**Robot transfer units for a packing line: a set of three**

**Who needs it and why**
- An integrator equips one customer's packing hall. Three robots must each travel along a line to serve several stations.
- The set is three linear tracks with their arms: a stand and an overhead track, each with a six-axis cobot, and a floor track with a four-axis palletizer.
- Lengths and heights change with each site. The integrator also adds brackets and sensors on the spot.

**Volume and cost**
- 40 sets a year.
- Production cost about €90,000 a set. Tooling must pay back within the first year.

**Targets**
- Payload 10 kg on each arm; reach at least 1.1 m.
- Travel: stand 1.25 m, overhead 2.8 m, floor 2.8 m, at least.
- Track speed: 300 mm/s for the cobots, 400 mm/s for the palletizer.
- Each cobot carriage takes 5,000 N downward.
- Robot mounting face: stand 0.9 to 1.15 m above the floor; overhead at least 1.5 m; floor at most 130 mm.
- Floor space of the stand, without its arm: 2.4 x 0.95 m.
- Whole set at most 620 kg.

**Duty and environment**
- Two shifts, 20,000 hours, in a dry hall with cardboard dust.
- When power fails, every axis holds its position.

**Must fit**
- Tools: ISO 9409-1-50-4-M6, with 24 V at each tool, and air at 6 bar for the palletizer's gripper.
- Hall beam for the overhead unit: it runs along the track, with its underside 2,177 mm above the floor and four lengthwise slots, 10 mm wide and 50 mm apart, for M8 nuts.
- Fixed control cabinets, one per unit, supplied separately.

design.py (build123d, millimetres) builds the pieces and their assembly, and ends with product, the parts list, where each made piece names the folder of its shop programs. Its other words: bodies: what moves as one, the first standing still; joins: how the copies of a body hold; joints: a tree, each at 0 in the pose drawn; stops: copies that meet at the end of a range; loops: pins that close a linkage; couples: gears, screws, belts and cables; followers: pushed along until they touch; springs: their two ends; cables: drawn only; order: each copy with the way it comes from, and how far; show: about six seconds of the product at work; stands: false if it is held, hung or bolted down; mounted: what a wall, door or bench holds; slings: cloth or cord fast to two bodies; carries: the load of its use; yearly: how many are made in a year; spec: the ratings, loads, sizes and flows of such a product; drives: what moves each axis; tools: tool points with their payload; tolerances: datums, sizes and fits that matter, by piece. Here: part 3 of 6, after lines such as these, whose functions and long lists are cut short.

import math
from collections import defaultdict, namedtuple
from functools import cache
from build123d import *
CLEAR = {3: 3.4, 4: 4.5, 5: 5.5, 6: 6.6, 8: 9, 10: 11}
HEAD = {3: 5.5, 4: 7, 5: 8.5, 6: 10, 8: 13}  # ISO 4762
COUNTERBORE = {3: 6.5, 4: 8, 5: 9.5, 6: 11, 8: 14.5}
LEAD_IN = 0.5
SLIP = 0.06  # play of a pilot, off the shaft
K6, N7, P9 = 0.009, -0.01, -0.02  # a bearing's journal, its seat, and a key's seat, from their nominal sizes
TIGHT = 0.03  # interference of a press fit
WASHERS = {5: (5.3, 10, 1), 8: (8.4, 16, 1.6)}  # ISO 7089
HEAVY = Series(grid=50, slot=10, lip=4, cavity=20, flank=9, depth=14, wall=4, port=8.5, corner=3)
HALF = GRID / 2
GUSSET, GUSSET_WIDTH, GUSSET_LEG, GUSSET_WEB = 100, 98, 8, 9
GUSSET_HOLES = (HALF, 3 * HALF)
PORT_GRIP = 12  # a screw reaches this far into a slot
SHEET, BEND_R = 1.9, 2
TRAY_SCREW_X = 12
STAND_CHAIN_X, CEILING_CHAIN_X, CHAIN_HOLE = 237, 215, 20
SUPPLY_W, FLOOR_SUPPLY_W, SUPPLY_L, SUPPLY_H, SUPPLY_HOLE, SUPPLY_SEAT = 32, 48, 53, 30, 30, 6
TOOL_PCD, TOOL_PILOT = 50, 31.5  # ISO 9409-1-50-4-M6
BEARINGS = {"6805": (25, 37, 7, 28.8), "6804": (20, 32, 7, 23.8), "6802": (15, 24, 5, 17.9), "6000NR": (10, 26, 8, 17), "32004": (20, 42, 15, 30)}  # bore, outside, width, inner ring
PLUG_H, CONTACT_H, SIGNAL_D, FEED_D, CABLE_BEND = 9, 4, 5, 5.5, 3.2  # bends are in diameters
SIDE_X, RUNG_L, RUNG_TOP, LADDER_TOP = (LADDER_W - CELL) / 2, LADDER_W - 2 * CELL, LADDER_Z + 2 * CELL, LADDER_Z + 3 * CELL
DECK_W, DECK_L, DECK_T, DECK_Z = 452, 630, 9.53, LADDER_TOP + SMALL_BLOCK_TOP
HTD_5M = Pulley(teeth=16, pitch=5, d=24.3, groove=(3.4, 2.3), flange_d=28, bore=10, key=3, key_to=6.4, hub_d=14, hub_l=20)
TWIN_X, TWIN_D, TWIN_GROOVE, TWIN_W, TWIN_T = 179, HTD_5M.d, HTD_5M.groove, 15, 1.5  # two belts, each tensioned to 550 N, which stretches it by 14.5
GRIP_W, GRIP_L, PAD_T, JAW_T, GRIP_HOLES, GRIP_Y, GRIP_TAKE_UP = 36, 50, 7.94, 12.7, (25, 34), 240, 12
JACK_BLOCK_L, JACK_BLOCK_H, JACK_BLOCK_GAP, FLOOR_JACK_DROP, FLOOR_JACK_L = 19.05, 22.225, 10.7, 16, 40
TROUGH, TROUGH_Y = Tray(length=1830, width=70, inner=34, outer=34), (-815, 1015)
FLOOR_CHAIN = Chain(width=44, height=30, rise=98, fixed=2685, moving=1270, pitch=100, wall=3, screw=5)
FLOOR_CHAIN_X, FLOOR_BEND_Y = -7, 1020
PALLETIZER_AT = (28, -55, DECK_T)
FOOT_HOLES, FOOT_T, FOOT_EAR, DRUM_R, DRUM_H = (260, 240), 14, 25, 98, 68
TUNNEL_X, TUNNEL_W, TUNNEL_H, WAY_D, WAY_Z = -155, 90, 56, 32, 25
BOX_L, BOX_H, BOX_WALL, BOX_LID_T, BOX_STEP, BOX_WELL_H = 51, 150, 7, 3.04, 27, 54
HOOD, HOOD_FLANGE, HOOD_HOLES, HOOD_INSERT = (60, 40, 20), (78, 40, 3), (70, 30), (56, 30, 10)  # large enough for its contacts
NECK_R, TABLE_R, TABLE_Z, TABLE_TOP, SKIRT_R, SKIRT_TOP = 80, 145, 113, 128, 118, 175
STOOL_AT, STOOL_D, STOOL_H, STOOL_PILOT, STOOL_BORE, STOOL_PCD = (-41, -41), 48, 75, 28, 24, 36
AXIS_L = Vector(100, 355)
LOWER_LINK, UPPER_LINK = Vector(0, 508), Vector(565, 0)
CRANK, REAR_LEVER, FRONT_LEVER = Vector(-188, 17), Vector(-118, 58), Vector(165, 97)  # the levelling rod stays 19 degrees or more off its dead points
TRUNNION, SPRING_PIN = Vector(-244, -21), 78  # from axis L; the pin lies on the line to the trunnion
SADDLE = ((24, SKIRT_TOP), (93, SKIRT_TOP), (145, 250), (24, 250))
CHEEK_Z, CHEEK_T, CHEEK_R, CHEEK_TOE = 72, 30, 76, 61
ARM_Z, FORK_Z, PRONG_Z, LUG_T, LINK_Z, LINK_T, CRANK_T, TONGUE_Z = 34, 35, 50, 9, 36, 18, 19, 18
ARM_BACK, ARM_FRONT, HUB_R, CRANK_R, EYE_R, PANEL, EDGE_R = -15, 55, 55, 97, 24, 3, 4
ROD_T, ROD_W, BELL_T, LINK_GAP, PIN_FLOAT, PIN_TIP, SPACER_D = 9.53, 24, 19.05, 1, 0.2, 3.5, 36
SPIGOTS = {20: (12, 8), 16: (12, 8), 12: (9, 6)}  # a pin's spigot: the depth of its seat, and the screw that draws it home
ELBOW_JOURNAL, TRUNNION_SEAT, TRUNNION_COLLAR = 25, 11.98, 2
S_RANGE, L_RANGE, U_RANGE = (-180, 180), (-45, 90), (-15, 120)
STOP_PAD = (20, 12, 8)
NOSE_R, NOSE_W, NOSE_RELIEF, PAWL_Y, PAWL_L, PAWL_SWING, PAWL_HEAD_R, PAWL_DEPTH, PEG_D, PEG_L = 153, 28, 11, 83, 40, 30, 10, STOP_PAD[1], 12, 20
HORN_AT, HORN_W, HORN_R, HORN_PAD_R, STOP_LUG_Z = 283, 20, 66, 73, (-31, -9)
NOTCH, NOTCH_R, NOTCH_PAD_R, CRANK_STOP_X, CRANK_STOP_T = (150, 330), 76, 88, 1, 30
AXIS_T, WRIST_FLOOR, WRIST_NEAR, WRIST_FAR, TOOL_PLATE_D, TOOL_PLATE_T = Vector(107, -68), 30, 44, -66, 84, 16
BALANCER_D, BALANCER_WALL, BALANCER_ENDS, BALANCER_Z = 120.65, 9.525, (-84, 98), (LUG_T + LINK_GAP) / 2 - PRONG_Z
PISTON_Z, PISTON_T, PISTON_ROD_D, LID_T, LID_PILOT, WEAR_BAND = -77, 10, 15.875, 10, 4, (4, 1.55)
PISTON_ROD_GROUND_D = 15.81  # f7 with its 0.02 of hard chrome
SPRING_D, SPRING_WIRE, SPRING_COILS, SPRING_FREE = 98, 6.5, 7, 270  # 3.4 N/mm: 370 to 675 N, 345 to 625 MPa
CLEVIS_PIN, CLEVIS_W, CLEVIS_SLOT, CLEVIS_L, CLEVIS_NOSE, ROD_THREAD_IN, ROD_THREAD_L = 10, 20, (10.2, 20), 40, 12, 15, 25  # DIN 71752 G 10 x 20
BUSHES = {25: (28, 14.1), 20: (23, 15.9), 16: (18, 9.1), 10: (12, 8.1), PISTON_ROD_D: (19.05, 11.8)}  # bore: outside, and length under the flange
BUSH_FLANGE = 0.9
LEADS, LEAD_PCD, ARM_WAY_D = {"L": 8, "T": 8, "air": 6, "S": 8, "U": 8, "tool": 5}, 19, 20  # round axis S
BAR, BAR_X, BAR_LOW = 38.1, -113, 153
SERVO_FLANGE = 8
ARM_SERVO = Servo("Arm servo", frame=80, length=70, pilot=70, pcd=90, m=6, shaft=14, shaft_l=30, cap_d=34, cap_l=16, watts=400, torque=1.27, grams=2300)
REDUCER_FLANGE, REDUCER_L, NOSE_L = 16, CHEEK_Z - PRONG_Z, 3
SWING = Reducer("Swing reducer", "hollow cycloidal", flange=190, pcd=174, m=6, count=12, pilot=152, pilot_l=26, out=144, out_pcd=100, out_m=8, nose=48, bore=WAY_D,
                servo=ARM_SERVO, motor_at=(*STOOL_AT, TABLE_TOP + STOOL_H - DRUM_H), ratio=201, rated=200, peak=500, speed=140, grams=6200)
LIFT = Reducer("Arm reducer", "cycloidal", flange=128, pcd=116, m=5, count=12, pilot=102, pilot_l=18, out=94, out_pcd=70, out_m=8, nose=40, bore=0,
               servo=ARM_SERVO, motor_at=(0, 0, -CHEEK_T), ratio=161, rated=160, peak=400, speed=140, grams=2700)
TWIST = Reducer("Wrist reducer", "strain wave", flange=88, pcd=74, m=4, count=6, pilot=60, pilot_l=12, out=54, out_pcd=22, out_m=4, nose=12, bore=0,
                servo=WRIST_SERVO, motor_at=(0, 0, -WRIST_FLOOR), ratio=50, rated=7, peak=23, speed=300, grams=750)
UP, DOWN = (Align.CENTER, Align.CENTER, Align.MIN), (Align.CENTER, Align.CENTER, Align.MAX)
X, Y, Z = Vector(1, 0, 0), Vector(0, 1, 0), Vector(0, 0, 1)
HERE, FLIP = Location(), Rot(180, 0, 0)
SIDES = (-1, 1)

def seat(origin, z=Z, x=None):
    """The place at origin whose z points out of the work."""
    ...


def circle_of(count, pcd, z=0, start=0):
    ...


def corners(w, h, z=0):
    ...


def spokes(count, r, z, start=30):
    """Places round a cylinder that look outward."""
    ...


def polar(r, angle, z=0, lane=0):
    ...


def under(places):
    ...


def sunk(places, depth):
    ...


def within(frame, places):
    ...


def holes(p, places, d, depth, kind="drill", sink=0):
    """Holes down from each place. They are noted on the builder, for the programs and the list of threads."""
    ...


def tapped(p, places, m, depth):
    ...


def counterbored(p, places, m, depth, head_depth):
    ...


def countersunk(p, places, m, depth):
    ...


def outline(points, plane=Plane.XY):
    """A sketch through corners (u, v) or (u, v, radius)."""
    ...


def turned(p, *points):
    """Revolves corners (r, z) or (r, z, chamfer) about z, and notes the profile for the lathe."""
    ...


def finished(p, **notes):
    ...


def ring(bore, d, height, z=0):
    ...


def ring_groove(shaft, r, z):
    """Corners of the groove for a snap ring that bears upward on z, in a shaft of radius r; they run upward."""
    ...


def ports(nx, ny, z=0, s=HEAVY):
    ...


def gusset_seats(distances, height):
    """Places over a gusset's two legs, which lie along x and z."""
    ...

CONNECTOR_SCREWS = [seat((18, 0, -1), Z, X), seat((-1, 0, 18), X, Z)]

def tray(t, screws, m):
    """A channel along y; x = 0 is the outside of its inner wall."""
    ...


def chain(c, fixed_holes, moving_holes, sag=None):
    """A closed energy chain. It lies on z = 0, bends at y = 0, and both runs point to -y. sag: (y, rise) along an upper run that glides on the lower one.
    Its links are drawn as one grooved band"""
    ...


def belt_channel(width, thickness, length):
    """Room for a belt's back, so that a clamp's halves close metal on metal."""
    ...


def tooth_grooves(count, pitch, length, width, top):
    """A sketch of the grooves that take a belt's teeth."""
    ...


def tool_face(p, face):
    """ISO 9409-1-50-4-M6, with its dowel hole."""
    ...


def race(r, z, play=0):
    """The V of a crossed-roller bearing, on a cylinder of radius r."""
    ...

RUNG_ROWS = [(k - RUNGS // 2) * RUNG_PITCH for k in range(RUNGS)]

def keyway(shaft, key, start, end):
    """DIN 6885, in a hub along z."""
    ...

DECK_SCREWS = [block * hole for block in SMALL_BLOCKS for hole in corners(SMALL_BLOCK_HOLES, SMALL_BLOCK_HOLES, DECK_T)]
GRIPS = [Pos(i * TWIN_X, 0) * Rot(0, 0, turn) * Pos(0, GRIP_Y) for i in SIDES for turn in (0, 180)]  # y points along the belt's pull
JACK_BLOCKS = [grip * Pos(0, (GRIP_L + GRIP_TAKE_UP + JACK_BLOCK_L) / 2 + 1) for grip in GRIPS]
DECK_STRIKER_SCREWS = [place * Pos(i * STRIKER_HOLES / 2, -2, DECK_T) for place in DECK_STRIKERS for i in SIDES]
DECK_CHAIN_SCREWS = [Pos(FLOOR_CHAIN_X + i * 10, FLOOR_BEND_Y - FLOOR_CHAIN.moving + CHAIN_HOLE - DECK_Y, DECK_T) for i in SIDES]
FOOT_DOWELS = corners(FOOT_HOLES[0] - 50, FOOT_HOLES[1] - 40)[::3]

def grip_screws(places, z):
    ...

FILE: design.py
def make_deck():
    with BuildPart() as p:
        with BuildSketch():
            RectangleRounded(DECK_W, DECK_L, 3)
            with Locations(*grip_screws(GRIPS, 0)):  # for the screws that lock the belts' grips
                SlotCenterToCenter(GRIP_TAKE_UP, CLEAR[5], rotation=90, mode=Mode.SUBTRACT)
        extrude(amount=DECK_T)
        counterbored(p, DECK_SCREWS, 3, DECK_T, 3)
        countersunk(p, DECK_STRIKER_SCREWS, 6, DECK_T)
        countersunk(p, grip_screws(JACK_BLOCKS, DECK_T), 5, DECK_T)
        tapped(p, DECK_CHAIN_SCREWS, 4, DECK_T)
        tapped(p, within(Pos(*PALLETIZER_AT), corners(*FOOT_HOLES)), 8, DECK_T)
        holes(p, within(Pos(*PALLETIZER_AT), FOOT_DOWELS), 6, DECK_T, "fit")
    return finished(p)


def make_belt_pad():
    with BuildPart() as p:
        with BuildSketch():
            RectangleRounded(GRIP_W, GRIP_L, 3)
        extrude(amount=PAD_T)
        belt_channel(TWIN_W, TWIN_T, GRIP_L)
        counterbored(p, corners(*GRIP_HOLES, PAD_T), 4, PAD_T, 4.5)
        tapped(p, grip_screws([HERE], PAD_T), 5, PAD_T)
    return finished(p)


def make_belt_jaw():
    with BuildPart() as p:
        with BuildSketch():
            RectangleRounded(GRIP_W, GRIP_L, 3)
        extrude(amount=JAW_T)
        extrude(tooth_grooves(8, HTD_5M.pitch, TWIN_W, TWIN_GROOVE[0], JAW_T), -TWIN_GROOVE[1], mode=Mode.SUBTRACT)
        tapped(p, corners(*GRIP_HOLES, JAW_T), 4, JAW_T)
    return finished(p)


def make_jack_block():
    """Hangs under the deck, round the belt. Its screw pushes a closed grip inward, tensions the belt and takes its pull"""
    with BuildPart() as p:
        Box(GRIP_W, JACK_BLOCK_L, JACK_BLOCK_H, align=DOWN)
        Box(TWIN_W + 1, JACK_BLOCK_L, JACK_BLOCK_GAP, align=DOWN, mode=Mode.SUBTRACT)
        tapped(p, grip_screws([HERE], 0), 5, 14)
        tapped(p, [seat((0, JACK_BLOCK_L / 2, -FLOOR_JACK_DROP), Y)], 6, JACK_BLOCK_L)
    return finished(p)


TROUGH_ROWS = [[y - middle for y in RUNG_ROWS[::2] if abs(y - middle) < TROUGH.length / 2] for middle in TROUGH_Y]
TROUGH_SCREWS = [[Pos(TROUGH.width - TRAY_SCREW_X, y, SHEET) for y in rows] for rows in TROUGH_ROWS]
TROUGH_CHAIN_SCREWS = [Pos(TROUGH.width / 2 + FLOOR_CHAIN_X + i * 10, FLOOR_BEND_Y - FLOOR_CHAIN.fixed + CHAIN_HOLE - TROUGH_Y[0], SHEET) for i in SIDES]
TROUGH_SUPPLY_SCREW = [Pos(TROUGH.width / 2 + FLOOR_CHAIN_X, FLOOR_BEND_Y - FLOOR_CHAIN.fixed - SUPPLY_HOLE - TROUGH_Y[0], SHEET)]


def make_trough():
    """Both lengths have the holes of either place; no brake folds it in one"""
    return tray(TROUGH, sum(TROUGH_SCREWS, TROUGH_CHAIN_SCREWS + TROUGH_SUPPLY_SCREW), 5)


FLOOR_CHAIN_END = DECK_Z + DECK_T - RUNG_TOP - SHEET
FLOOR_CHAIN_SAG = [(0, FLOOR_CHAIN.rise), (-10, FLOOR_CHAIN.rise), (-90, FLOOR_CHAIN.height + 0.5), (130 - FLOOR_CHAIN.moving, FLOOR_CHAIN.height + 0.5),
                   (50 - FLOOR_CHAIN.moving, FLOOR_CHAIN_END), (-FLOOR_CHAIN.moving, FLOOR_CHAIN_END)]


def make_floor_chain():
    c = FLOOR_CHAIN
    return chain(c, [Pos(i * 10, CHAIN_HOLE - c.fixed, c.height) for i in SIDES], [Pos(i * 10, CHAIN_HOLE - c.moving, FLOOR_CHAIN_END + c.height) for i in SIDES], FLOOR_CHAIN_SAG)


# ================================================================ servos and their reducers
def key_of(s):
    return {14: 5, 8: 3}[s.shaft]


def servo_screws(s, z=0):
    return circle_of(4, s.pcd, z, 45)


def servo_plug(s):
    return Vector(s.frame / 2 + 8, 0, s.length - 18)


def make_servo(s):
    """z = 0 on its flange's face; the shaft points down."""
    notch = s.frame - s.pcd * math.sqrt(0.5) + HEAD[s.m] + 2
    with BuildPart() as p:
        with BuildSketch():
            RectangleRounded(s.frame, s.frame, s.frame / 16)
        extrude(amount=s.length)
        chamfer(p.edges().group_by(Axis.Z)[-1], 2)
        with Locations(*corners(s.frame, s.frame, SERVO_FLANGE)):
            Box(notch, notch, s.length, align=UP, mode=Mode.SUBTRACT)
        with Locations((0, 0, s.length)):  # the encoder's cap
            Cone(s.cap_d / 2, s.cap_d / 2 - 2, s.cap_l, align=UP)
        with Locations(servo_plug(s)):
            Box(10, s.frame / 4 + 2, 22, align=(Align.MAX, Align.CENTER, Align.CENTER))
        Cylinder((s.pilot - SLIP) / 2, 2.5, align=DOWN)
        Cylinder(s.shaft / 2 + 0.05, 20, mode=Mode.SUBTRACT)
        with Locations((0, 0, 9.9)):
            Cylinder(s.frame / 4 + 0.5, 30.2, align=UP, mode=Mode.SUBTRACT)
        holes(p, servo_screws(s, SERVO_FLANGE), CLEAR[s.m], SERVO_FLANGE)
    return finished(p)


def make_servo_rotor(s):
    r, key = (s.shaft + K6) / 2, key_of(s)
    with BuildPart() as p:
        turned(p, (0, -s.shaft_l), (r, -s.shaft_l, LEAD_IN), (r, 10), (s.frame / 4, 10), (s.frame / 4, 40), (0, 40))
        with Locations((r - 0.1 * key, 0, 2 - s.shaft_l)):
            Box(key, key - 0.02, s.shaft_l - 10, align=UP)
    return finished(p)


def servo_face(p, s, face, depth, recess=3):
    holes(p, [face], s.pilot, recess, "fit")
    tapped(p, within(face, servo_screws(s)), s.m, depth)


def make_input_gear(s, reach):
    """The hub on a servo's shaft, with the first pinion at its end; in the servo's frame."""
    r = s.shaft / 2 + 4
    with BuildPart() as p:
        turned(p, (0, -reach), (r + 2, -reach), (r + 2, 6 - reach), (r, 6 - reach), (r, -4), (s.shaft / 2, -4, LEAD_IN), (s.shaft / 2, -s.shaft_l - 1), (0, -s.shaft_l - 1))
        keyway(s.shaft, key_of(s), -s.shaft_l, 0)
    return finished(p)


def input_room(s, reach):
    Cylinder(s.shaft / 2 + 4.05, reach, align=DOWN, mode=Mode.SUBTRACT)
    with Locations((0, 0, -reach - 0.1)):
        Cylinder(s.shaft / 2 + 6.2, 6.2, align=UP, mode=Mode.SUBTRACT)


def motor_seat(g):
    return Pos(*g.motor_at) * (FLIP if g.motor_at[2] < 0 else HERE)


def input_reach(g):
    return abs(g.motor_at[2]) + 10


def case_screws(g, z=0):
    return circle_of(g.count, g.pcd, z, 180 / g.count)


def output_screws(g, z=0):
    return circle_of(6, g.out_pcd, z, 15)


def make_gear_case(g):
    r, pilot = g.out / 2, (g.pilot - SLIP) / 2
    with BuildPart() as p:
        turned(p, (r + 0.05, -g.pilot_l), *race(r, REDUCER_FLANGE / 2, 0.05), (r + 0.05, REDUCER_FLANGE), (g.flange / 2, REDUCER_FLANGE, 1), (g.flange / 2, 0), (pilot, 0), (pilot, -g.pilot_l, 1))
        holes(p, case_screws(g, REDUCER_FLANGE), CLEAR[g.m], REDUCER_FLANGE)
    return finished(p)


def make_gear_output(g):
    r, nose, top = g.out / 2, (g.nose - SLIP) / 2, REDUCER_L + NOSE_L
    with BuildPart() as p:
        turned(p, (g.bore / 2, 1 - g.pilot_l), (r, 1 - g.pilot_l), *race(r, REDUCER_FLANGE / 2), (r, REDUCER_L), (nose, REDUCER_L), (nose, top, LEAD_IN), (g.bore / 2, top))
        with Locations(motor_seat(g)):
            input_room(g.servo, input_reach(g))
        tapped(p, output_screws(g, REDUCER_L), g.out_m, 2 * g.out_m + 2)
    return finished(p)


def case_seat(p, g, face):
    """A wall's seats for a reducer, and for its servo on the other side."""
    holes(p, [face], g.pilot, g.pilot_l + 1, "fit")
    tapped(p, within(face, case_screws(g)), g.m, 13)
    floor = -g.motor_at[2] - g.pilot_l - 1
    servo_face(p, g.servo, face * Pos(0, 0, -g.pilot_l - 1), floor, floor)


def output_seat(p, g, face, grip):
    """A link's seat on a reducer's output; z points at the reducer."""
    holes(p, [face], g.nose, NOSE_L + 1, "fit")
    holes(p, under(within(face * FLIP, output_screws(g))), CLEAR[g.out_m], grip)


# ================================================================ palletizer
def wrapped(*circles):
    """A sketch like a belt, anticlockwise round circles (x, y, r); it passes inside those whose r is negative."""
    spans = []
    for (x0, y0, r0), (x1, y1, r1) in zip(circles, circles[1:] + circles[:1]):
        along = Vector(x1 - x0, y1 - y0)
        out = along.normalized().rotate(Axis.Z, -math.degrees(math.acos((r0 - r1) / along.length)))
        spans.append((Vector(x0, y0) + out * r0, Vector(x1, y1) + out * r1))
    with BuildSketch() as s:
        with BuildLine():
            for (a, b), (c, _) in zip(spans, spans[1:] + spans[:1]):
                Line(a, b)
                if (c - b).length > 1e-6:
                    TangentArc(b, c, tangent=b - a)
        make_face()
    return s.sketch


def eye(at, r):
    return at.X, at.Y, r


def grown(circles, by):
    return [(x, y, r + by) for x, y, r in circles]


def layer(sketch, start, end, mode=Mode.ADD):
    extrude(Plane.XY.offset(start) * sketch, end - start, dir=Z, mode=mode)


def boss(at, r, start, end):
    with Locations((at.X, at.Y, start)):
        Cylinder(r, end - start, align=UP)


def soften(p, r=EDGE_R):
    fillet(p.edges().group_by(Axis.Z)[-1], r)


ORIGIN = Vector(0, 0)
BOX_SCREWS = [seat((TUNNEL_X, j * 28, z), -X, Y) for j in SIDES for z in (17, 44)]


def bush_seats(p, centres, d, top, depth):
    holes(p, [Pos(at.X, at.Y, top) for at in centres], BUSHES[d][0], depth, "fit")


def pin_seat(p, face, d, thickness):
    """A reamed seat for a pin's spigot, and the hole for its screw from behind."""
    depth, m = SPIGOTS[d]
    holes(p, [face], d, depth, "fit")
    countersunk(p, under(sunk([face], thickness)), m, thickness - depth)


def make_palletizer_base():
    x, y, half = FOOT_HOLES[0] / 2, FOOT_HOLES[1] / 2, TUNNEL_W / 2
    foot = wrapped((x, y, FOOT_EAR), (0, 320, -200), (-x, y, FOOT_EAR), (-x, -y, FOOT_EAR), (0, -320, -200), (x, -y, FOOT_EAR), (210, 0, -100))
    drum = wrapped((0, 0, DRUM_R), (-94, half + 10, -10), (TUNNEL_X + 3, half - 3, 3), (TUNNEL_X + 3, 3 - half, 3), (-94, -half - 10, -10))
    with BuildPart() as p:
        layer(foot, 0, FOOT_T)
        layer(drum, FOOT_T, TUNNEL_H)
        boss(ORIGIN, DRUM_R, TUNNEL_H, DRUM_H)
        holes(p, [Pos(0, 0, DRUM_H)], SWING.pilot, DRUM_H, "fit")
        tapped(p, case_screws(SWING, DRUM_H), SWING.m, 14)
        counterbored(p, corners(*FOOT_HOLES, FOOT_T), 8, FOOT_T, 7)
        holes(p, within(Pos(0, 0, FOOT_T), FOOT_DOWELS), 6.03, FOOT_T, "fit")
        Box(-TUNNEL_X, WAY_D, WAY_Z + WAY_D / 2, align=(Align.MAX, Align.CENTER, Align.MIN), mode=Mode.SUBTRACT)  # the harness's way
        tapped(p, BOX_SCREWS, 8, 18)
    return finished(p)

# The connector box has z = 0 on the base's tunnel, and y up.
BOX_LID_SCREWS = [Pos(i * (TUNNEL_W - BOX_WALL) / 2, y, BOX_L) for i in SIDES for y in (15, BOX_H - 15)]
BOX_PLUG = Pos(0, 38, BOX_L + BOX_LID_T)
BOX_WAY = Pos(0, WAY_Z, BOX_WALL)
BOX_EARTH = Pos(20, 110, BOX_STEP) * Rot(0, 0, -90)
PAWL_SEAT = seat((0, PAWL_Y, PAWL_DEPTH), -Z, -X)
PAWL_END = polar(PAWL_L, 90 - PAWL_SWING)
PAWL_ROOM = PAWL_END.X + PAWL_HEAD_R + STOP_PAD[2]
PAWL_PADS = [PAWL_SEAT * seat((i * PAWL_ROOM, PAWL_END.Y, PAWL_DEPTH / 2), X * -i, Y) for i in SIDES]


def make_connector_box():
    """The pawl that stops axis S swings in a pocket in its back."""
    side = [(PAWL_ROOM - 7, PAWL_END.Y + y, 7) for y in (-11, 11)]
    with BuildPart() as p:
        for wall, height, floor, r, mode in ((0, BOX_H, 0, 4, Mode.ADD), (BOX_WALL, BOX_H - 2 * BOX_WALL, BOX_STEP, 10, Mode.SUBTRACT), (BOX_WALL, BOX_WELL_H, BOX_WALL, 10, Mode.SUBTRACT)):
            with BuildSketch(Plane.XY.offset(BOX_L)), Locations((0, wall + height / 2)):
                RectangleRounded(TUNNEL_W - 2 * wall, height, r)
            extrude(amount=floor - BOX_L, mode=mode)
        layer(Pos(0, PAWL_Y) * wrapped((0, 0, 16), *side, *[(-x, y, r) for x, y, r in side[::-1]]), 0, PAWL_DEPTH, Mode.SUBTRACT)
        pin_seat(p, PAWL_SEAT, 12, BOX_STEP - PAWL_DEPTH)
        holes(p, [BOX_WAY], WAY_D, BOX_WALL)
        holes(p, [Pos(place.position.Y, place.position.Z, BOX_WALL) for place in BOX_SCREWS], CLEAR[8], BOX_WALL)
        tapped(p, BOX_LID_SCREWS, 3, 8)
        tapped(p, [BOX_EARTH], 5, 10)
    return finished(p)


def make_pawl():
    """The turntable's nose throws it over against either pad, so that axis S has its whole turn and no more"""
    with BuildPart() as p:
        layer(wrapped((0, 0, 14), (0, PAWL_L, PAWL_HEAD_R)), 0, ROD_T)
        bush_seats(p, [ORIGIN], 16, ROD_T, ROD_T)
        holes(p, [Pos(0, PAWL_L, ROD_T)], PEG_D + P9, ROD_T, "fit")
    return finished(p)


def make_stop_pad():
    with BuildPart() as p:
        Box(*STOP_PAD, align=UP)
    return finished(p)


def make_connector_lid():
    with BuildPart() as p:
        with BuildSketch(Plane.XY.offset(BOX_L)), Locations((0, BOX_H / 2)):
            RectangleRounded(TUNNEL_W, BOX_H, 4)
        extrude(amount=BOX_LID_T)
        holes(p, within(Pos(0, 0, BOX_LID_T), BOX_LID_SCREWS), CLEAR[3], BOX_LID_T)
        with BuildSketch(BOX_PLUG):
            RectangleRounded(HOOD_INSERT[0] + 2, HOOD_INSERT[1] + 2, 2)
        extrude(amount=-BOX_LID_T, mode=Mode.SUBTRACT)
        tapped(p, within(BOX_PLUG, corners(*HOOD_HOLES)), 3, BOX_LID_T)
    return finished(p)


LEAD_HOLES = {use: place.position for use, place in zip(LEADS, circle_of(len(LEADS), LEAD_PCD, start=30))}


def make_lead_grommet():
    """Guides the leads and the hose on each side of axis S"""
    r = WAY_D / 2
    with BuildPart() as p:
        turned(p, (0, -6), (r + 0.3, -6), (r + 0.3, 0), (r + 1.5, 0), (r + 1.5, 2), (0, 2))
        for use, at in LEAD_HOLES.items():
            holes(p, [Pos(at + Z * 2)], LEADS[use], 8)
    return finished(p)


def make_harness_plug():
    """A flat, keyed plug on its panel socket; the cables leave along -x. Its shell lies on the earth contact, and earths the lid through its screws."""
    with BuildPart() as p:
        Box(*HOOD, align=UP)
        fillet(p.edges().group_by(Axis.Z)[-1], 2)
        Box(*HOOD_FLANGE, align=UP)
        Box(*HOOD_INSERT, align=DOWN)
        holes(p, corners(*HOOD_HOLES, HOOD_FLANGE[2]), CLEAR[3], HOOD_FLANGE[2])
    return finished(p)


TABLE_LOW = DRUM_H + REDUCER_L
WAY_TOP = SKIRT_TOP - 20
TABLE_WAY = Pos(0, 0, WAY_TOP)
STOOL_SCREWS = circle_of(3, STOOL_PCD, 0, 45)
SADDLE_SCREWS = [Pos(x, j * y, SKIRT_TOP) for x, y in ((62, 56), (82, 22)) for j in SIDES]
SADDLE_DOWELS = [Pos(42, j * 62, SKIRT_TOP) for j in SIDES]
BAR_SCREWS = [Pos(BAR_X, y, BAR_LOW) for y in (12, 46)]


def make_turntable():
    with BuildPart() as p:
        with BuildSketch(Plane.XY.offset(TABLE_Z)):
            Circle(TABLE_R)
            RectangleRounded(NOSE_R, NOSE_W, 1, align=(Align.MIN, Align.CENTER))
            with Locations(*[(TABLE_R - 1, j * (NOSE_W / 2 + NOSE_RELIEF)) for j in SIDES]):  # room for the cutter beside the nose
                Circle(NOSE_RELIEF, mode=Mode.SUBTRACT)
        extrude(amount=TABLE_TOP - TABLE_Z)
        boss(ORIGIN, NECK_R, TABLE_LOW, TABLE_Z)
        with BuildSketch(Plane.XY.offset(TABLE_TOP)):
            Circle(SKIRT_R)
            Circle(62, mode=Mode.SUBTRACT)
            split(bisect_by=Plane.YZ.offset(SADDLE[0][0]))
        extrude(amount=SKIRT_TOP - TABLE_TOP)
        boss(ORIGIN, WAY_D / 2 + 5, TABLE_TOP, WAY_TOP)
        with BuildSketch(Plane.XY.offset(TABLE_TOP)), Locations((BAR_X, 18)):
            RectangleRounded(36, 84, 6)
        extrude(amount=BAR_LOW - TABLE_TOP)
        output_seat(p, SWING, Pos(0, 0, TABLE_LOW) * FLIP, TABLE_TOP - TABLE_LOW - 10)
        holes(p, output_screws(SWING, TABLE_TOP), COUNTERBORE[8], 10, "flat")
        holes(p, [TABLE_WAY], WAY_D, WAY_TOP - TABLE_LOW)
        holes(p, [Pos(*STOOL_AT, TABLE_TOP)], STOOL_PILOT, TABLE_TOP - TABLE_LOW, "fit")
        tapped(p, within(Pos(*STOOL_AT, TABLE_TOP), STOOL_SCREWS), 4, 16)
        tapped(p, SADDLE_SCREWS, 8, 20)
        holes(p, SADDLE_DOWELS, 6, 10, "fit")
        tapped(p, BAR_SCREWS, 8, 17)
    return finished(p)


def make_motor_stool():
    with BuildPart() as p:
        Cylinder((STOOL_PILOT - SLIP) / 2, 3, align=DOWN)
        Cylinder(STOOL_D / 2, STOOL_H, align=UP)
        with BuildSketch(Plane.XY.offset(STOOL_H)):
            RectangleRounded(ARM_SERVO.frame, ARM_SERVO.frame, 5)
        extrude(amount=-12)
        servo_face(p, ARM_SERVO, Pos(0, 0, STOOL_H), 12)
        holes(p, [Pos(0, 0, STOOL_H - 3)], STOOL_BORE, STOOL_H)
        counterbored(p, within(Pos(0, 0, STOOL_H - 3), STOOL_SCREWS), 4, STOOL_H - 3, STOOL_H - 33)
    return finished(p)


# From here on the pieces lie in the linkage's plane, each with its origin on the pivot that carries it.
LINKAGE = seat((0, 0, 0), -Y, X)
TIE_BOLTS, CHEEK_DOWELS = [(40, 195), (40, 228), (104, 234)], [(82, 202), (82, 234)]
CRANK_STOP_Z = LINK_Z + LINK_GAP
CRANK_STOP_SCREWS = [seat((CRANK_STOP_X, y, CRANK_STOP_Z + CRANK_STOP_T / 2), -X) for y in (215, 240)]
NOTCH_ENDS = [edge - limit for edge, limit in zip(NOTCH, U_RANGE)]  # where the notch's ends stand at the ends of axis U


def pad_seat(r, angle, z, lane, sense):
    """The place of a stop pad that looks round axis L, anticlockwise if sense is 1."""
    return seat(AXIS_L + polar(r, angle, z, lane), polar(sense, angle + 90), Z)


HORN_PADS = [pad_seat(HORN_PAD_R, HORN_AT, sum(STOP_LUG_Z) / 2, i * HORN_W / 2, i) for i in SIDES]
CRANK_PADS = [pad_seat(NOTCH_PAD_R, angle, CRANK_STOP_Z + STOP_PAD[0] / 2, -i * STOP_PAD[2], i) for i, angle in zip(SIDES, NOTCH_ENDS)]


def make_saddle():
    """The horn on its far half stops axis L."""
    top = SADDLE[-1][1]
    front, rear = (AXIS_L + polar(HORN_R, HORN_AT, 0, i * HORN_W / 2) for i in (1, -1))
    front_root, rear_root = ((tip.X + (top - tip.Y) / math.tan(math.radians(HORN_AT)), top, 10) for tip in (front, rear))
    with BuildPart() as p:
        layer(outline([*SADDLE[:3], front_root, eye(front, 1), eye(rear, 1), rear_root, SADDLE[3]]), -CHEEK_Z, 0)
        layer(outline(SADDLE), 0, CHEEK_Z)
        tapped(p, sunk(CRANK_STOP_SCREWS, SADDLE[0][0] - CRANK_STOP_X), 8, 22)
        upright = LINKAGE.inverse()
        counterbored(p, within(upright * Pos(0, 0, top - SKIRT_TOP), SADDLE_SCREWS), 8, top - SKIRT_TOP, top - SKIRT_TOP - 25)
        holes(p, under(within(upright, SADDLE_DOWELS)), 6.03, 9, "fit")
        for side in (HERE, FLIP):
            holes(p, [Pos(*at) * side * Pos(0, 0, CHEEK_Z) for at in TIE_BOLTS], CLEAR[8], CHEEK_Z)
            holes(p, [Pos(*at) * side * Pos(0, 0, CHEEK_Z) for at in CHEEK_DOWELS], 6, 8.5, "fit")
    return finished(p)


def make_crank_stop():
    """Stands on the saddle's back and reaches into the notch of the crank's disc"""
    back, low, (upper, lower), pad = SADDLE[0][0], TABLE_TOP + STOOL_H + 1, NOTCH_ENDS, STOP_PAD[2]
    throat, *head = (AXIS_L + polar(r, angle, 0, lane) for r, angle, lane in ((CRANK_R + 3, lower, -pad), (NOTCH_R + 5, lower, -pad), (NOTCH_R + 5, upper, pad), (CRANK_R, upper, pad)))
    knee = throat.Y - (back - throat.X) / math.tan(math.radians(lower))
    points = [(CRANK_STOP_X, low), (back, low), (back, knee), eye(throat, 5), *[eye(corner, 0.5) for corner in head], (CRANK_STOP_X, head[-1].Y - 3)]
    with BuildPart() as p:
        layer(outline(points), CRANK_STOP_Z, CRANK_STOP_Z + CRANK_STOP_T)
        countersunk(p, CRANK_STOP_SCREWS, 8, back - CRANK_STOP_X)
    return finished(p)


def cheek_outline(*ear):
    (back, low), (toe, _), (front, high), _ = SADDLE
    return wrapped((back, low, 0), (toe, low, 0), (front, high, 0), eye(AXIS_L, CHEEK_R), *ear)


CHEEK_FACET = Plane((*SADDLE[1], CHEEK_Z), z_dir=(Vector(*SADDLE[2], CHEEK_T) - Vector(SADDLE[1])).cross(Vector(CHEEK_TOE, SKIRT_TOP, CHEEK_T) - Vector(SADDLE[1])))


def make_near_cheek():
    face, top = Pos(0, 0, CHEEK_Z), CHEEK_Z + CHEEK_T
    with BuildPart() as p:
        layer(cheek_outline(), CHEEK_Z, top)
        soften(p)
        with BuildSketch(Plane.XY.offset(top)), Locations((43, 219)):
            RectangleRounded(28, 72, 3)
        extrude(amount=PANEL)
        split(bisect_by=CHEEK_FACET, keep=Keep.BOTTOM)
        case_seat(p, LIFT, face * Pos(AXIS_L) * FLIP)
        tapped(p, [face * Pos(*at) * FLIP for at in TIE_BOLTS], 8, 20)
        holes(p, [face * Pos(*at) * FLIP for at in CHEEK_DOWELS], 6.03, 10, "fit")
    return finished(p)


CHEEK_PIN = Pos(AXIS_L + REAR_LEVER - Z * (CHEEK_Z + CHEEK_T)) * FLIP


def make_far_cheek():
    """Its ear anchors the levelling rod, which runs outside it and passes over the servo."""
    face = Pos(0, 0, -CHEEK_Z)
    with BuildPart() as p:
        layer(cheek_outline(eye(AXIS_L + REAR_LEVER, 20), (-16, 340, -40)), -CHEEK_Z - CHEEK_T, -CHEEK_Z)
        fillet(p.edges().group_by(Axis.Z)[0], EDGE_R)
        case_seat(p, LIFT, face * Pos(AXIS_L))
        counterbored(p, [face * Pos(*at, -CHEEK_T) * FLIP for at in TIE_BOLTS], 8, CHEEK_T, 10)
        holes(p, [face * Pos(*at) for at in CHEEK_DOWELS], 6.03, 10, "fit")
        pin_seat(p, CHEEK_PIN, 12, CHEEK_T)
    return finished(p)


SPRING_EYE = TRUNNION.normalized() * SPRING_PIN
CHANNEL_W, CHANNEL_Y, CHANNEL_L, CHANNEL_DEPTH = 40, 225, 270, 64
CHANNEL = seat((ARM_BACK, CHANNEL_Y, 0), -X, Z)
CHANNEL_SCREWS = [Pos(i * (CHANNEL_W / 2 + 4), y) for i in SIDES for y in (-125, 0, 125)]
# the lower arm from behind: height over axis L, half width, radius
WAIST = ((165, FORK_Z), (215, 28, 20), (360, 28, 20), (440, PRONG_Z))
FORK = ((398, 22, 10), (416, FORK_Z, 10))
FORK_WAY = seat((20, FORK[0][0], 0), Y)
FLARE = Vector(0, WAIST[3][0] - WAIST[2][0], WAIST[3][1] - WAIST[2][1]).normalized()
# tapped holes for the user's fittings, closed by blanking screws
LOWER_ARM_BLANKS = [seat(Vector(-6, *WAIST[2][:2]) + FLARE * along, X.cross(FLARE)) for along in (14, 34)] + [Pos(20, 124, PRONG_Z)]
UPPER_ARM_BLANK, LINK_BLANK = Pos(240, -318) * Rot(0, 0, -8) * seat((0, 400, 0), Y), Pos(-84, 252, LINK_T)


def stop_lug(limit, side):
    """A sketch of the hub with the lug that meets the horn's pad at that end of axis L."""
    face = HORN_W / 2 + STOP_PAD[2]
    circles = [(65, face - 10, -10), (79, face + 2, 2), (74, face + 9, 5), (47, 46, -10)]
    return Rot(0, 0, HORN_AT + limit) * wrapped((0, 0, HUB_R), *[(u, side * v, r) for u, v, r in circles[::side]])


def make_lower_arm():
    top = LOWER_LINK.Y + 2 * FORK_Z
    upper = [(ARM_FRONT - 100, 420, 100), eye(LOWER_LINK, 35), (ARM_BACK - 40, 440, -40), (ARM_BACK - 20, 70, -20)]
    spring_lug = seat(ORIGIN, Z, TRUNNION) * wrapped((0, 0, HUB_R), (61, -23.5, -10), (SPRING_PIN, 0, 12), (61, 23.5, -10))
    stop_lugs = [stop_lug(limit, side) for limit, side in zip(L_RANGE, SIDES)]
    with BuildPart() as p:
        layer(wrapped((0, 0, HUB_R), *upper), -PRONG_Z, PRONG_Z)
        for i in SIDES:
            extrude(outline([(-HUB_R, i * PRONG_Z), (-HUB_R, i * FORK_Z), *[(y, i * z, *r) for y, z, *r in WAIST]], Plane.YZ), HUB_R, both=True, mode=Mode.SUBTRACT)
        extrude(outline([(top, -FORK_Z), *[(y, -z, r) for y, z, r in FORK[::-1]], *FORK, (top, FORK_Z)], Plane.YZ), HUB_R, both=True, mode=Mode.SUBTRACT)
        boss(ORIGIN, HUB_R, -PRONG_Z, -FORK_Z)
        layer(spring_lug, -PRONG_Z, LUG_T - PRONG_Z)
        for lug in stop_lugs:
            layer(lug, *STOP_LUG_Z)
        fillet(p.edges().filter_by(Axis.Z).filter_by_position(Axis.X, ARM_FRONT - 0.1, ARM_FRONT + 0.1).filter_by_position(Axis.Y, HORN_W, HUB_R), 5)
        layer(spring_lug & stop_lugs[0], LUG_T - PRONG_Z, STOP_LUG_Z[0])  # no cutter gets between two lugs
        with BuildSketch(Plane.XY.offset(FORK_Z)), Locations((12, 131)):
            RectangleRounded(44, 38, 8)
        extrude(amount=PRONG_Z - FORK_Z)
        tapped(p, LOWER_ARM_BLANKS, 6, 12)
        with BuildSketch(CHANNEL):  # the harness's channel
            RectangleRounded(CHANNEL_W, CHANNEL_L, 11)
        extrude(amount=-CHANNEL_DEPTH, mode=Mode.SUBTRACT)
        tapped(p, within(CHANNEL, CHANNEL_SCREWS), 3, 8)
        holes(p, [FORK_WAY], ARM_WAY_D, FORK[0][0] - CHANNEL_Y - CHANNEL_L / 2 + 1)
        holes(p, [Pos(0, 0, FORK_Z)], 92, FORK_Z + PRONG_Z - 20, "flat")
        output_seat(p, LIFT, Pos(0, 0, -PRONG_Z) * FLIP, 20)
        holes(p, [Pos(SPRING_EYE - Z * PRONG_Z) * FLIP], BUSHES[CLEVIS_PIN][0], LUG_T, "fit")
        bush_seats(p, [LOWER_LINK], ELBOW_JOURNAL, PRONG_Z, 2 * PRONG_Z)
    return finished(p)


CHANNEL_ENTRY = 105
CHANNEL_WAY = Pos(0, CHANNEL_ENTRY - CHANNEL_Y, SHEET)


def make_channel_cover():
    with BuildPart() as p:
        with BuildSketch():
            RectangleRounded(CHANNEL_W + 16, CHANNEL_L + 10, 5)
        extrude(amount=SHEET)
        holes(p, within(Pos(0, 0, SHEET), CHANNEL_SCREWS), CLEAR[3], SHEET)
        holes(p, [CHANNEL_WAY], ARM_WAY_D, SHEET)
    return finished(p)


LINK_PIN = Pos(CRANK + Z * LINK_Z)


def make_crank():
    """Its lever sweeps down round the lower arm's hub, so that it clears that arm's back and cover at any U - L. The notch's ends stop axis U."""
    lever = wrapped(eye(CRANK, EYE_R), (-112, -55, -30), eye(polar(78, 232), 18), (0, 0, -HUB_R - 3), eye(polar(69, 188), 10))
    start, end = NOTCH
    with BuildPart() as p:
        boss(ORIGIN, CRANK_R, LINK_Z, PRONG_Z)
        soften(p)
        with BuildSketch(Plane.XY.offset(LINK_Z)) as notch:
            Polygon(ORIGIN, *[polar(2 * CRANK_R, angle) for angle in (start, (start + end) / 2, end)], align=None)
            Circle(NOTCH_R, mode=Mode.SUBTRACT)
            fillet([notch.vertices().sort_by_distance(polar(NOTCH_R, angle))[0] for angle in NOTCH], 5)
        extrude(amount=PRONG_Z - LINK_Z, mode=Mode.SUBTRACT)
        layer(lever, LINK_Z - CRANK_T, LINK_Z)
        output_seat(p, LIFT, Pos(0, 0, PRONG_Z), PRONG_Z - LINK_Z)
        pin_seat(p, LINK_PIN, 16, CRANK_T)
    return finished(p)


def make_bowed_link():
    with BuildPart() as p:
        layer(wrapped((0, 0, EYE_R), (-40, 85, 30), (45, 160, -78), (25, 325, -58), (-42, 392, 30), (30, 412, -42), eye(LOWER_LINK, EYE_R), (2, 360, 100), (12, 150, 108)), 0, LINK_T)
        soften(p, 2)
        bush_seats(p, [ORIGIN, LOWER_LINK], 20, LINK_T, LINK_T)
        tapped(p, [LINK_BLANK], 6, 12)
    return finished(p)


ARM_TOP = ((240, -318, 400), (95, -5, 100), (-70, 35, 60))
ARM_ROOM = ((-125, 36, 11), (-56, 33, 11), (0, 0, -43), (64, 25, 11), (342, -201, -208), (490, 8, 14), *grown(ARM_TOP, -8))
ARM_COVER_SCREWS = [Pos(*at) for at in ((-140, 36), (-70, 91), (64, 10), (95, 91), (280, 76), (342, 3), (508, 8))]
WRIST_GAP = 52
ELBOW_BORE, ELBOW_SPAN, ELBOW_LOCK = BEARINGS["32004"][1] - TIGHT, 2 * (ARM_Z - BEARINGS["32004"][2]), seat((0, -34, 0), -Y)
ARM_WAYS = [Pos(90, -54) * Rot(0, 0, 10) * seat((0, 59, 0), -Y), seat((UPPER_LINK.X - WRIST_GAP + 0.2, 8, 0), X)]


def make_upper_arm():
    body = ARM_Z - PANEL
    with BuildPart() as p:
        layer(wrapped(eye(CRANK, EYE_R), (-95, -46, -60), (0, 0, 34), (90, -54, -60), (342, -201, -200), eye(UPPER_LINK, 30), *ARM_TOP), -body, body)
        soften(p)
        layer(wrapped((-64, 30, 8), (0, 0, -40), (87, 20, 8), (87, 78, 8), (-64, 78, 8)), body, ARM_Z)
        layer(wrapped((165, 23, 10), (416, 11, 10), (416, 32, 10), (165, 68, 10)), body, LINK_Z)
        layer(wrapped((-106, 28, 6), (-98, 28, 6), (-98, 74, 6), (-106, 69, 6)), body, LINK_Z)
        boss(ORIGIN, 29, -ARM_Z, ARM_Z)
        boss(UPPER_LINK, 25, -ARM_Z, ARM_Z)
        boss(CRANK, EYE_R - 5, body, LINK_Z)
        layer(wrapped(*ARM_ROOM), -body, body - 5, Mode.SUBTRACT)
        with BuildSketch(Plane.XZ), Locations((UPPER_LINK.X, 0)):
            RectangleRounded(2 * WRIST_GAP, 2 * TONGUE_Z + 2, 10)
        extrude(amount=100, both=True, mode=Mode.SUBTRACT)
        holes(p, [Pos(0, 0, ARM_Z)], ELBOW_BORE, 2 * ARM_Z, "fit")
        tapped(p, [ELBOW_LOCK, UPPER_ARM_BLANK], 6, 14)
        bush_seats(p, [UPPER_LINK], 20, ARM_Z, 2 * ARM_Z)
        pin_seat(p, LINK_PIN, 16, LINK_Z + body)
        tapped(p, under(within(Pos(0, 0, -body), ARM_COVER_SCREWS)), 3, 8)
        holes(p, ARM_WAYS, ARM_WAY_D, 15)  # the harness's way
    return finished(p)


def make_arm_cover():
    with BuildPart() as p:
        layer(wrapped(*grown(ARM_ROOM, 7.8)), -SHEET, 0)
        holes(p, ARM_COVER_SCREWS, CLEAR[3], SHEET)
    return finished(p)


def rod(length, width, first, second):
    """Along y, between eyes of these radii."""
    necks = [(y + way * (math.sqrt((r + 20) ** 2 - (width / 2 + 20) ** 2) + 1)) for y, r, way in ((0, first, 1), (length, second, -1))]
    with BuildPart() as p:
        layer(wrapped((0, 0, first), *[(width / 2 + 20, y, -20) for y in necks], (0, length, second), *[(-width / 2 - 20, y, -20) for y in necks[::-1]]), 0, ROD_T)
        bush_seats(p, [ORIGIN, Y * length], 16, ROD_T, ROD_T)
    return finished(p)


def make_levelling_rod():
    return rod(LOWER_LINK.Y, ROD_W, 18, 18)


def make_wrist_rod():
    return rod(UPPER_LINK.X, ROD_W, 22, 27)


BELL_Z = -PRONG_Z - LINK_GAP
FRONT_PIN, SPACER_SEAT = Pos(FRONT_LEVER + Z * BELL_Z), Pos(REAR_LEVER + Z * (BELL_Z - BELL_T)) * FLIP
SPACER_L = CHEEK_Z + CHEEK_T + BELL_Z - BELL_T


def make_bell_crank():
    with BuildPart() as p:
        layer(wrapped((0, 0, 28), eye(FRONT_LEVER, 22), (0, 180, -100), eye(REAR_LEVER, 20)), BELL_Z - BELL_T, BELL_Z)
        for face, d in ((Pos(0, 0, BELL_Z), 20), (FRONT_PIN, 12), (SPACER_SEAT, 12)):
            pin_seat(p, face, d, BELL_T)
    return finished(p)


def make_rod_spacer():
    """Brings the bell crank's rear pin out to the levelling rod"""
    r, (depth, m) = 6, SPIGOTS[12]
    with BuildPart() as p:
        turned(p, (CLEAR[m] / 2, 0.5 - depth), (r + K6 / 2, 0.5 - depth, LEAD_IN), (r + K6 / 2, 0), (SPACER_D / 2, 0, LEAD_IN), (SPACER_D / 2, SPACER_L, LEAD_IN),
               (r, SPACER_L, 0.3), (r, SPACER_L - depth), (CLEAR[m] / 2, SPACER_L - depth))
    return finished(p)


WRIST_SEAT = seat(AXIS_T, -Y, X)
WRIST_OUTLETS = {"air": Pos(74, 24, WRIST_FAR) * FLIP, "tool": Pos(74, 2, WRIST_FAR) * FLIP}  # for the gripper


def make_wrist():
    """Its rear wall ends below the path of the upper arm's prongs."""
    low, high = AXIS_T.Y, AXIS_T.Y + WRIST_FLOOR
    heel, toe, peak = (53, low + 8, 8), (170, low + 8, 8), (45, -2, 0)
    walls = [(172, 19, 6), (156, high + 10, -10), (71, high + 10, -10), (53, -14, 8), peak]
    with BuildPart() as p:
        layer(wrapped(heel, toe, (166, 45, 28), eye(FRONT_LEVER, 27), (57, 22, 12)), WRIST_FAR, BELL_Z)
        layer(wrapped(heel, toe, (175, high - 3, 3), (48, high - 3, 3)), TONGUE_Z, WRIST_NEAR)
        layer(wrapped(heel, toe, (187, 50, 5), *walls), BELL_Z, -TONGUE_Z)
        layer(wrapped(heel, toe, *walls), -TONGUE_Z, TONGUE_Z)
        layer(wrapped((0, 0, 26), (8, -30, 14), heel, peak), -TONGUE_Z, TONGUE_Z)
        case_seat(p, TWIST, WRIST_SEAT)
        holes(p, [Pos(0, 0, TONGUE_Z)], 20 - TIGHT, 2 * TONGUE_Z, "fit")
        pin_seat(p, FRONT_PIN, 12, BELL_Z - WRIST_FAR)
        tapped(p, list(WRIST_OUTLETS.values()), 12, BELL_Z - WRIST_FAR)
    return finished(p)


def make_tool_plate():
    r, top = TOOL_PLATE_D / 2, TOOL_PLATE_T
    with BuildPart() as p:
        turned(p, (TWIST.nose / 2, 0, LEAD_IN), (r, 0, 1), (r, top, 1), (TOOL_PILOT / 2, top, LEAD_IN), (TOOL_PILOT / 2, top - 10), (TWIST.nose / 2, top - 10))
        holes(p, output_screws(TWIST, top - 10), CLEAR[TWIST.out_m], top - 10)
        tool_face(p, Pos(0, 0, top))
    return finished(p)


def pin_head(z, *tiers):
    """Corners of a head over z, in tiers of (diameter, height)."""
    points = []
    for d, height in tiers:
        points += [(d / 2, z), (d / 2, z + height, 1)]
        z += height
    return points + [(0, z)]


def pin(d, length, spigot, *head, stack=0):
    """A headed journal on a shoulder at z = 0. Its spigot passes through the stack into its seat, and a screw draws it home."""
    r, small, (depth, m) = (d + K6) / 2, (spigot + K6) / 2, SPIGOTS[spigot]
    tip = 0.5 - depth - stack
    with BuildPart() as p:
        turned(p, (0, tip), (small, tip, LEAD_IN), (small, 0), (r, 0, 0.3), (r, length), *pin_head(length, *head))
        tapped(p, [Pos(0, 0, tip) * FLIP], m, 2 * m + 6)
    return finished(p)


def make_link_pin():
    return pin(20, LINK_GAP + LINK_T + PIN_FLOAT, 16, (44, 5))


def make_rod_pin():
    return pin(16, LINK_GAP + ROD_T + PIN_FLOAT, 12, (24, 3))


def make_elbow_pin():
    """It clamps the bearings' cones, their spacer, the sleeve and the bell crank into one."""
    return pin(ELBOW_JOURNAL, -BELL_Z - ARM_Z, 20, (56, 3), (40, 5), stack=ARM_Z - BELL_Z)


def make_elbow_sleeve():
    return ring(20 + SLIP, ELBOW_JOURNAL + K6, -BELL_Z - ARM_Z)


def make_cone_spacer():
    """It is faced to suit, 0.02 short, which preloads the elbow's bearings"""
    return ring(20.5, 27, ELBOW_SPAN, -ELBOW_SPAN / 2)


def make_cup_spacer():
    return ring(36, BEARINGS["32004"][1] - 0.1, ELBOW_SPAN, -ELBOW_SPAN / 2)


def ringed_pin(d, play, grip, *head):
    """A pin under a head at z = 0, with the groove for a snap ring."""
    r, tip = (d - play) / 2, -grip - PIN_TIP
    with BuildPart() as p:
        turned(p, (0, tip), (r, tip, LEAD_IN), *ring_groove(d, r, -grip), (r, 0), *pin_head(0, *head))
    return finished(p)


def make_wrist_pin():
    return ringed_pin(20, -K6, 2 * (ARM_Z + LINK_GAP), (34, 4), (22, 6))


def make_bush(d):
    outside, length = BUSHES[d]
    bore, r = (d + SLIP) / 2, (outside + TIGHT) / 2
    with BuildPart() as p:
        turned(p, (bore, -length), (r, -length, 0.3), (r, 0), (d / 2 + 4, 0), (d / 2 + 4, BUSH_FLANGE), (bore, BUSH_FLANGE))
    return finished(p)


# ---------------------------------------------------------------- balancer: z runs from the trunnion to the lower arm
BAR_Y = BAR_LOW + BAR / 2
BAR_L = BALANCER_D + 2 * (TRUNNION_COLLAR + LINK_GAP)
BRACKET_SCREWS = [Pos(BAR_X + i * 10, BAR_Y + i * 10) for i in SIDES]
LID_SCREWS = circle_of(6, BALANCER_D - BALANCER_WALL)
SPRING_REACH = TRUNNION.length - SPRING_PIN
SPRING_FITTED = BALANCER_ENDS[1] - LID_PILOT - PISTON_Z - PISTON_T
PISTON_ROD_L = round(SPRING_REACH - CLEVIS_L + ROD_THREAD_IN - PISTON_Z - PISTON_T)
BAND_SEAT_D = BALANCER_D - 2 * (BALANCER_WALL + WEAR_BAND[1]) - 0.2


def make_balancer_bar():
    with BuildPart() as p:
        with Locations((BAR_X, BAR_Y, BALANCER_Z)):
            Box(BAR, BAR, BAR_L)
        counterbored(p, within(LINKAGE.inverse() * Pos(0, 0, BAR), BAR_SCREWS), 8, BAR, 15)
        tapped(p, [Pos(0, 0, BALANCER_Z) * place * side * Pos(0, 0, BAR_L / 2) for place in BRACKET_SCREWS for side in (HERE, FLIP)], 8, 16)
    return finished(p)


def make_balancer_bracket():
    ear = AXIS_L + TRUNNION
    low, front, back = BAR_LOW + 6, BAR_X + BAR / 2 - 6, BAR_X - BAR / 2 + 4
    with BuildPart() as p:
        layer(wrapped((back, low, 6), (front, low, 6), (front - 24, 230, 30), eye(ear, 24), (-178, 278, -10), (-202, 260, 6), (-198, 224, 10)), 0, ROD_T)
        holes(p, within(Pos(0, 0, ROD_T), BRACKET_SCREWS), CLEAR[8], ROD_T)
        bush_seats(p, [ear], 16, ROD_T, ROD_T)
        layer(wrapped((-143, 198, 7), (-128, 214, 7), (-128, 249, 7), (-192, 249, 7), (-190, 230, 7)), ROD_T - PANEL, ROD_T, Mode.SUBTRACT)
    return finished(p)


def make_balancer_tube():
    (start, end), r = BALANCER_ENDS, BALANCER_D / 2
    with BuildPart() as p:
        turned(p, (r - BALANCER_WALL, start), (r, start), (r, end), (r - BALANCER_WALL, end))
        tapped(p, within(Pos(0, 0, end), LID_SCREWS) + within(Pos(0, 0, start) * FLIP, LID_SCREWS), 4, 13)
        holes(p, spokes(2, r, 0, 0), TRUNNION_SEAT, BALANCER_WALL + 1, "fit")
    return finished(p)


def make_trunnion():
    """Pressed into the tube up to its collar, which the bracket shuts in."""
    small, r, end = (12 + K6) / 2, (16 + K6) / 2, TRUNNION_COLLAR + LINK_GAP + ROD_T + 3
    with BuildPart() as p:
        turned(p, (0, -9), (small, -9, LEAD_IN), (small, 0), (r + 4, 0), (r + 4, TRUNNION_COLLAR), (r, TRUNNION_COLLAR), (r, end, 1), (0, end))
    return finished(p)


def make_balancer_lid():
    """The front one holds the rod's bush; the same bore vents the rear one."""
    r, pilot, bore = BALANCER_D / 2, BALANCER_D / 2 - BALANCER_WALL - 0.2, BUSHES[PISTON_ROD_D][0] / 2
    with BuildPart() as p:
        turned(p, (bore, -LID_PILOT, LEAD_IN), (pilot, -LID_PILOT, LEAD_IN), (pilot, 0), (r, 0), (r, LID_T, 1), (bore, LID_T, LEAD_IN))
        counterbored(p, within(Pos(0, 0, LID_T), LID_SCREWS), 4, LID_T, 4.5)
    return finished(p)


def make_piston():
    r, (low, high) = BALANCER_D / 2 - BALANCER_WALL - 0.6, ((PISTON_T + k * (WEAR_BAND[0] + 0.1)) / 2 for k in SIDES)
    with BuildPart() as p:
        turned(p, (CLEAR[8] / 2, 0), (r, 0, LEAD_IN), (r, low), (BAND_SEAT_D / 2, low), (BAND_SEAT_D / 2, high), (r, high), (r, PISTON_T, LEAD_IN), (CLEAR[8] / 2, PISTON_T))
    return finished(p)


def make_wear_band():
    width, t = WEAR_BAND
    return ring(BAND_SEAT_D, BAND_SEAT_D + 2 * t, width, (PISTON_T - width) / 2)


def make_piston_rod():
    r, shoulder = PISTON_ROD_GROUND_D / 2, PISTON_ROD_L - ROD_THREAD_L
    with BuildPart() as p:
        turned(p, (0, 0), (r, 0), (r, shoulder, LEAD_IN), (5, shoulder), (5, PISTON_ROD_L, 1), (0, PISTON_ROD_L))
        tapped(p, [FLIP], 8, 20)
    return finished(p)


def make_clevis():
    """Its pin lies along x."""
    with BuildPart() as p:
        with BuildSketch(Plane.YZ):
            Circle(CLEVIS_NOSE)
            Rectangle(CLEVIS_W, CLEVIS_L, mode=Mode.INTERSECT)
            Rectangle(CLEVIS_W, CLEVIS_L - 15, align=(Align.CENTER, Align.MAX))
        extrude(amount=CLEVIS_W / 2, both=True)
        Cylinder(CLEVIS_W / 2 - 1, CLEVIS_L, align=DOWN)
        Box(CLEVIS_SLOT[0], CLEVIS_W, 2 * CLEVIS_SLOT[1], mode=Mode.SUBTRACT)
        holes(p, [seat((CLEVIS_W / 2, 0, 0), X)], CLEVIS_PIN, CLEVIS_W)
        tapped(p, [Pos(0, 0, -CLEVIS_L) * FLIP], 10, CLEVIS_L - CLEVIS_SLOT[1])
    return finished(p)


def make_balancer_spring():
    return ring(SPRING_D - 2 * SPRING_WIRE, SPRING_D, SPRING_FITTED)


# ================================================================ assembly
PLACES, BODIES = defaultdict(list), defaultdict(list, frames=[])
ORDER, JOINS, JOINTS, COUPLES, FOLLOWERS, LOOPS, STOPS, DRIVES, TOOLS, SLINGS, SPRINGS, CABLES, FLOWS, MOUNTED = ([] for _ in range(14))


class Bench:
    """A frame and a body to which copies are added, in their order of assembly."""

    def __init__(self, frame, body="frames", steps=ORDER):
        self.frame, self.body, self.steps = frame, body, steps

    def at(self, place=HERE, body=None):
        return Bench(self.frame * place, body or self.body, self.steps)

    def aside(self, steps=None):
        """The same frame on a side bench, for a group."""
        return Bench(self.frame, self.body, [] if steps is None else steps)

    def point(self, *at):
        return [round(v, 4) for v in (self.frame * Pos(*at)).position]

    def way(self, along):
        return [round(v, 7) for v in (self.frame * Pos(along)).position - self.frame.position]

    def note(self, name, place=HERE):
        PLACES[name].append(self.frame * place)
        BODIES[self.body].append(f"{name}-{len(PLACES[name])}")
        return BODIES[self.body][-1]

    def step(self, copies, way=Z, travel=40, **more):
        self.steps.append({"put": copies, **(more if "in_place" in more or "path" in more else {"from": self.way(way.normalized()), "travel": travel, **more})})
        return copies

    def put(self, name, place=HERE, way=Z, travel=40, **more):
        return self.step([self.note(name, place)], way, travel, **more)[0]

    def insert(self, name, places, travel=40):
        """Copies that go in along their own z; those that share a direction share a step."""
        batches = defaultdict(list)
        for place in places:
            batches[tuple(round(v, 7) + 0.0 for v in Plane(place).z_dir)].append(self.note(name, place))
        return [copy for way, batch in batches.items() for copy in self.step(batch, Vector(way), travel)]

    def screws(self, m, length, places, standard="ISO4762", travel=0):
        return self.insert(f"{SCREW_NAMES[standard]} M{m}x{length}", places, travel or length + 5)

    def take(self, group, name, way=Z, travel=40, **more):
        self.steps.append({"group": name, "steps": group.steps})
        self.step(["@" + name], way, travel, **more)

    def joint(self, name, moves, axis=Z, kind="hinge", **more):
        JOINTS.append({"name": name, "type": kind, "on": self.body, "moves": moves, "at": self.point(0, 0, 0), "axis": self.way(axis), **more})

    def via(self, at, along):
        return [self.body, self.point(*at), self.way(Vector(along).normalized())]


SCREW_NAMES = {"ISO4762": "Cap screw", "ISO7380": "Button screw", "ISO10642": "Countersunk screw", "ISO4026": "Set screw"}


def join(a, b, how="press"):
    JOINS.append([a, b, how])
    return a


def cable(d, *through, finish="black rubber"):
    CABLES.append({"d": d, "finish": finish, "through": list(through)})


def bent(b, d, *corners):
    """The way of a cable of diameter d along straight runs, with a bend at each corner."""
    corners = [Vector(corner) for corner in corners]
    ways = [(end - start).normalized() for start, end in zip(corners, corners[1:])]
    marks = [(corners[0], ways[0])]
    for corner, before, after in zip(corners[1:], ways, ways[1:] + ways[-1:]):
        reach = CABLE_BEND * d * math.tan(math.radians(before.get_angle(after)) / 2)
        for at, along in ((corner - before * reach, before), (corner + after * reach, after)):
            marks += [(at, along)] * ((at - marks[-1][0]).dot(along) > 0.5)
    return [b.via(*mark) for mark in marks]


def backward(through):
    return [[body, at, [-v for v in along]] for body, at, along in through[::-1]]


def grommets(b, seats, wall, name="Grommet"):
    for grommet in b.insert(name, seats, 10):
        join(grommet, wall)


def washered(b, m, length, seats, travel=0, standard="ISO7380"):
    b.insert(f"Washer M{m}", seats)
    b.screws(m, length, sunk(seats, -WASHERS[m][2]), standard, travel)


def hammer_nuts(b, m, seats, grip, s=HEAVY):
    """One nut under each screw seat; the seat's x lies along the slot."""
    for place in sunk(seats, grip + s.lip):
        nut = b.at(place)
        nut.put(f"Hammer nut M{m}", travel=s.depth + 2, turn={"at": nut.point(0, 0, 0), "axis": nut.way(Z), "angle": 90})


def bolt_on(b, name, place, seats, grip, length, way=Z, m=8, standard="ISO4762"):
    hammer_nuts(b, m, seats, grip)
    copy = b.put(name, place, way, 20)
    b.screws(m, length, seats, standard)
    return copy

def fit_gusset(b, corner, first, second, across=(False, False), small=False, overhead=False):
    """A gusset with its legs along first and second; across tells where the slots run across a leg. Overhead, the first leg's nuts wait for the building's beam."""
    g = b.at(seat(corner, second, first))
    legs = [[place * Rot(0, 0, 90 * turn) for place in leg] for leg, turn in zip(gusset_seats([HALF] if small else GUSSET_HOLES, GUSSET_LEG), across)]
    hammer_nuts(g, 8, legs[1] if overhead else legs[0] + legs[1], GUSSET_LEG)
    g.put("Small gusset" if small else "Gusset", way=X + Z, travel=20)
    screws, _ = (g.screws(8, GUSSET_LEG + PORT_GRIP, leg, travel=GUSSET) for leg in legs)
    if overhead:
        MOUNTED.extend(screws + g.step([g.note("Hammer nut M8", place) for place in sunk(legs[0], GUSSET_LEG)], -Z, 16))


def butt(b, name, root, length, screw, across=False):
    """A 100 x 50 profile, end on, with long screws through its ports."""
    b = b.at(root)
    grip = screw - PORT_GRIP
    bolt_on(b, name, HERE, [place * Rot(0, 0, 90 * across) for place in ports(2, 1, grip)], grip, screw)
    return b.at(Pos(0, 0, length)), f"{name}-{len(PLACES[name])}"


def between(b, name, group, root, length, side, way, travel):
    """A profile between two faces, with a slot connector in each corner at side."""
    g = b.at(root).aside()
    g.put(name)
    ends = [seat(side + Z * z, side.normalized(), inward) for z, inward in ((0, Z), (length, -Z))]
    for end, out in zip(ends, (-Z, Z)):
        g.put("Slot connector", end, out, 35)
    b.take(g, group, way, travel)
    b.at(root).screws(6, 12, [end * place for end in ends for place in sunk(CONNECTOR_SCREWS, 1)], "ISO4026")
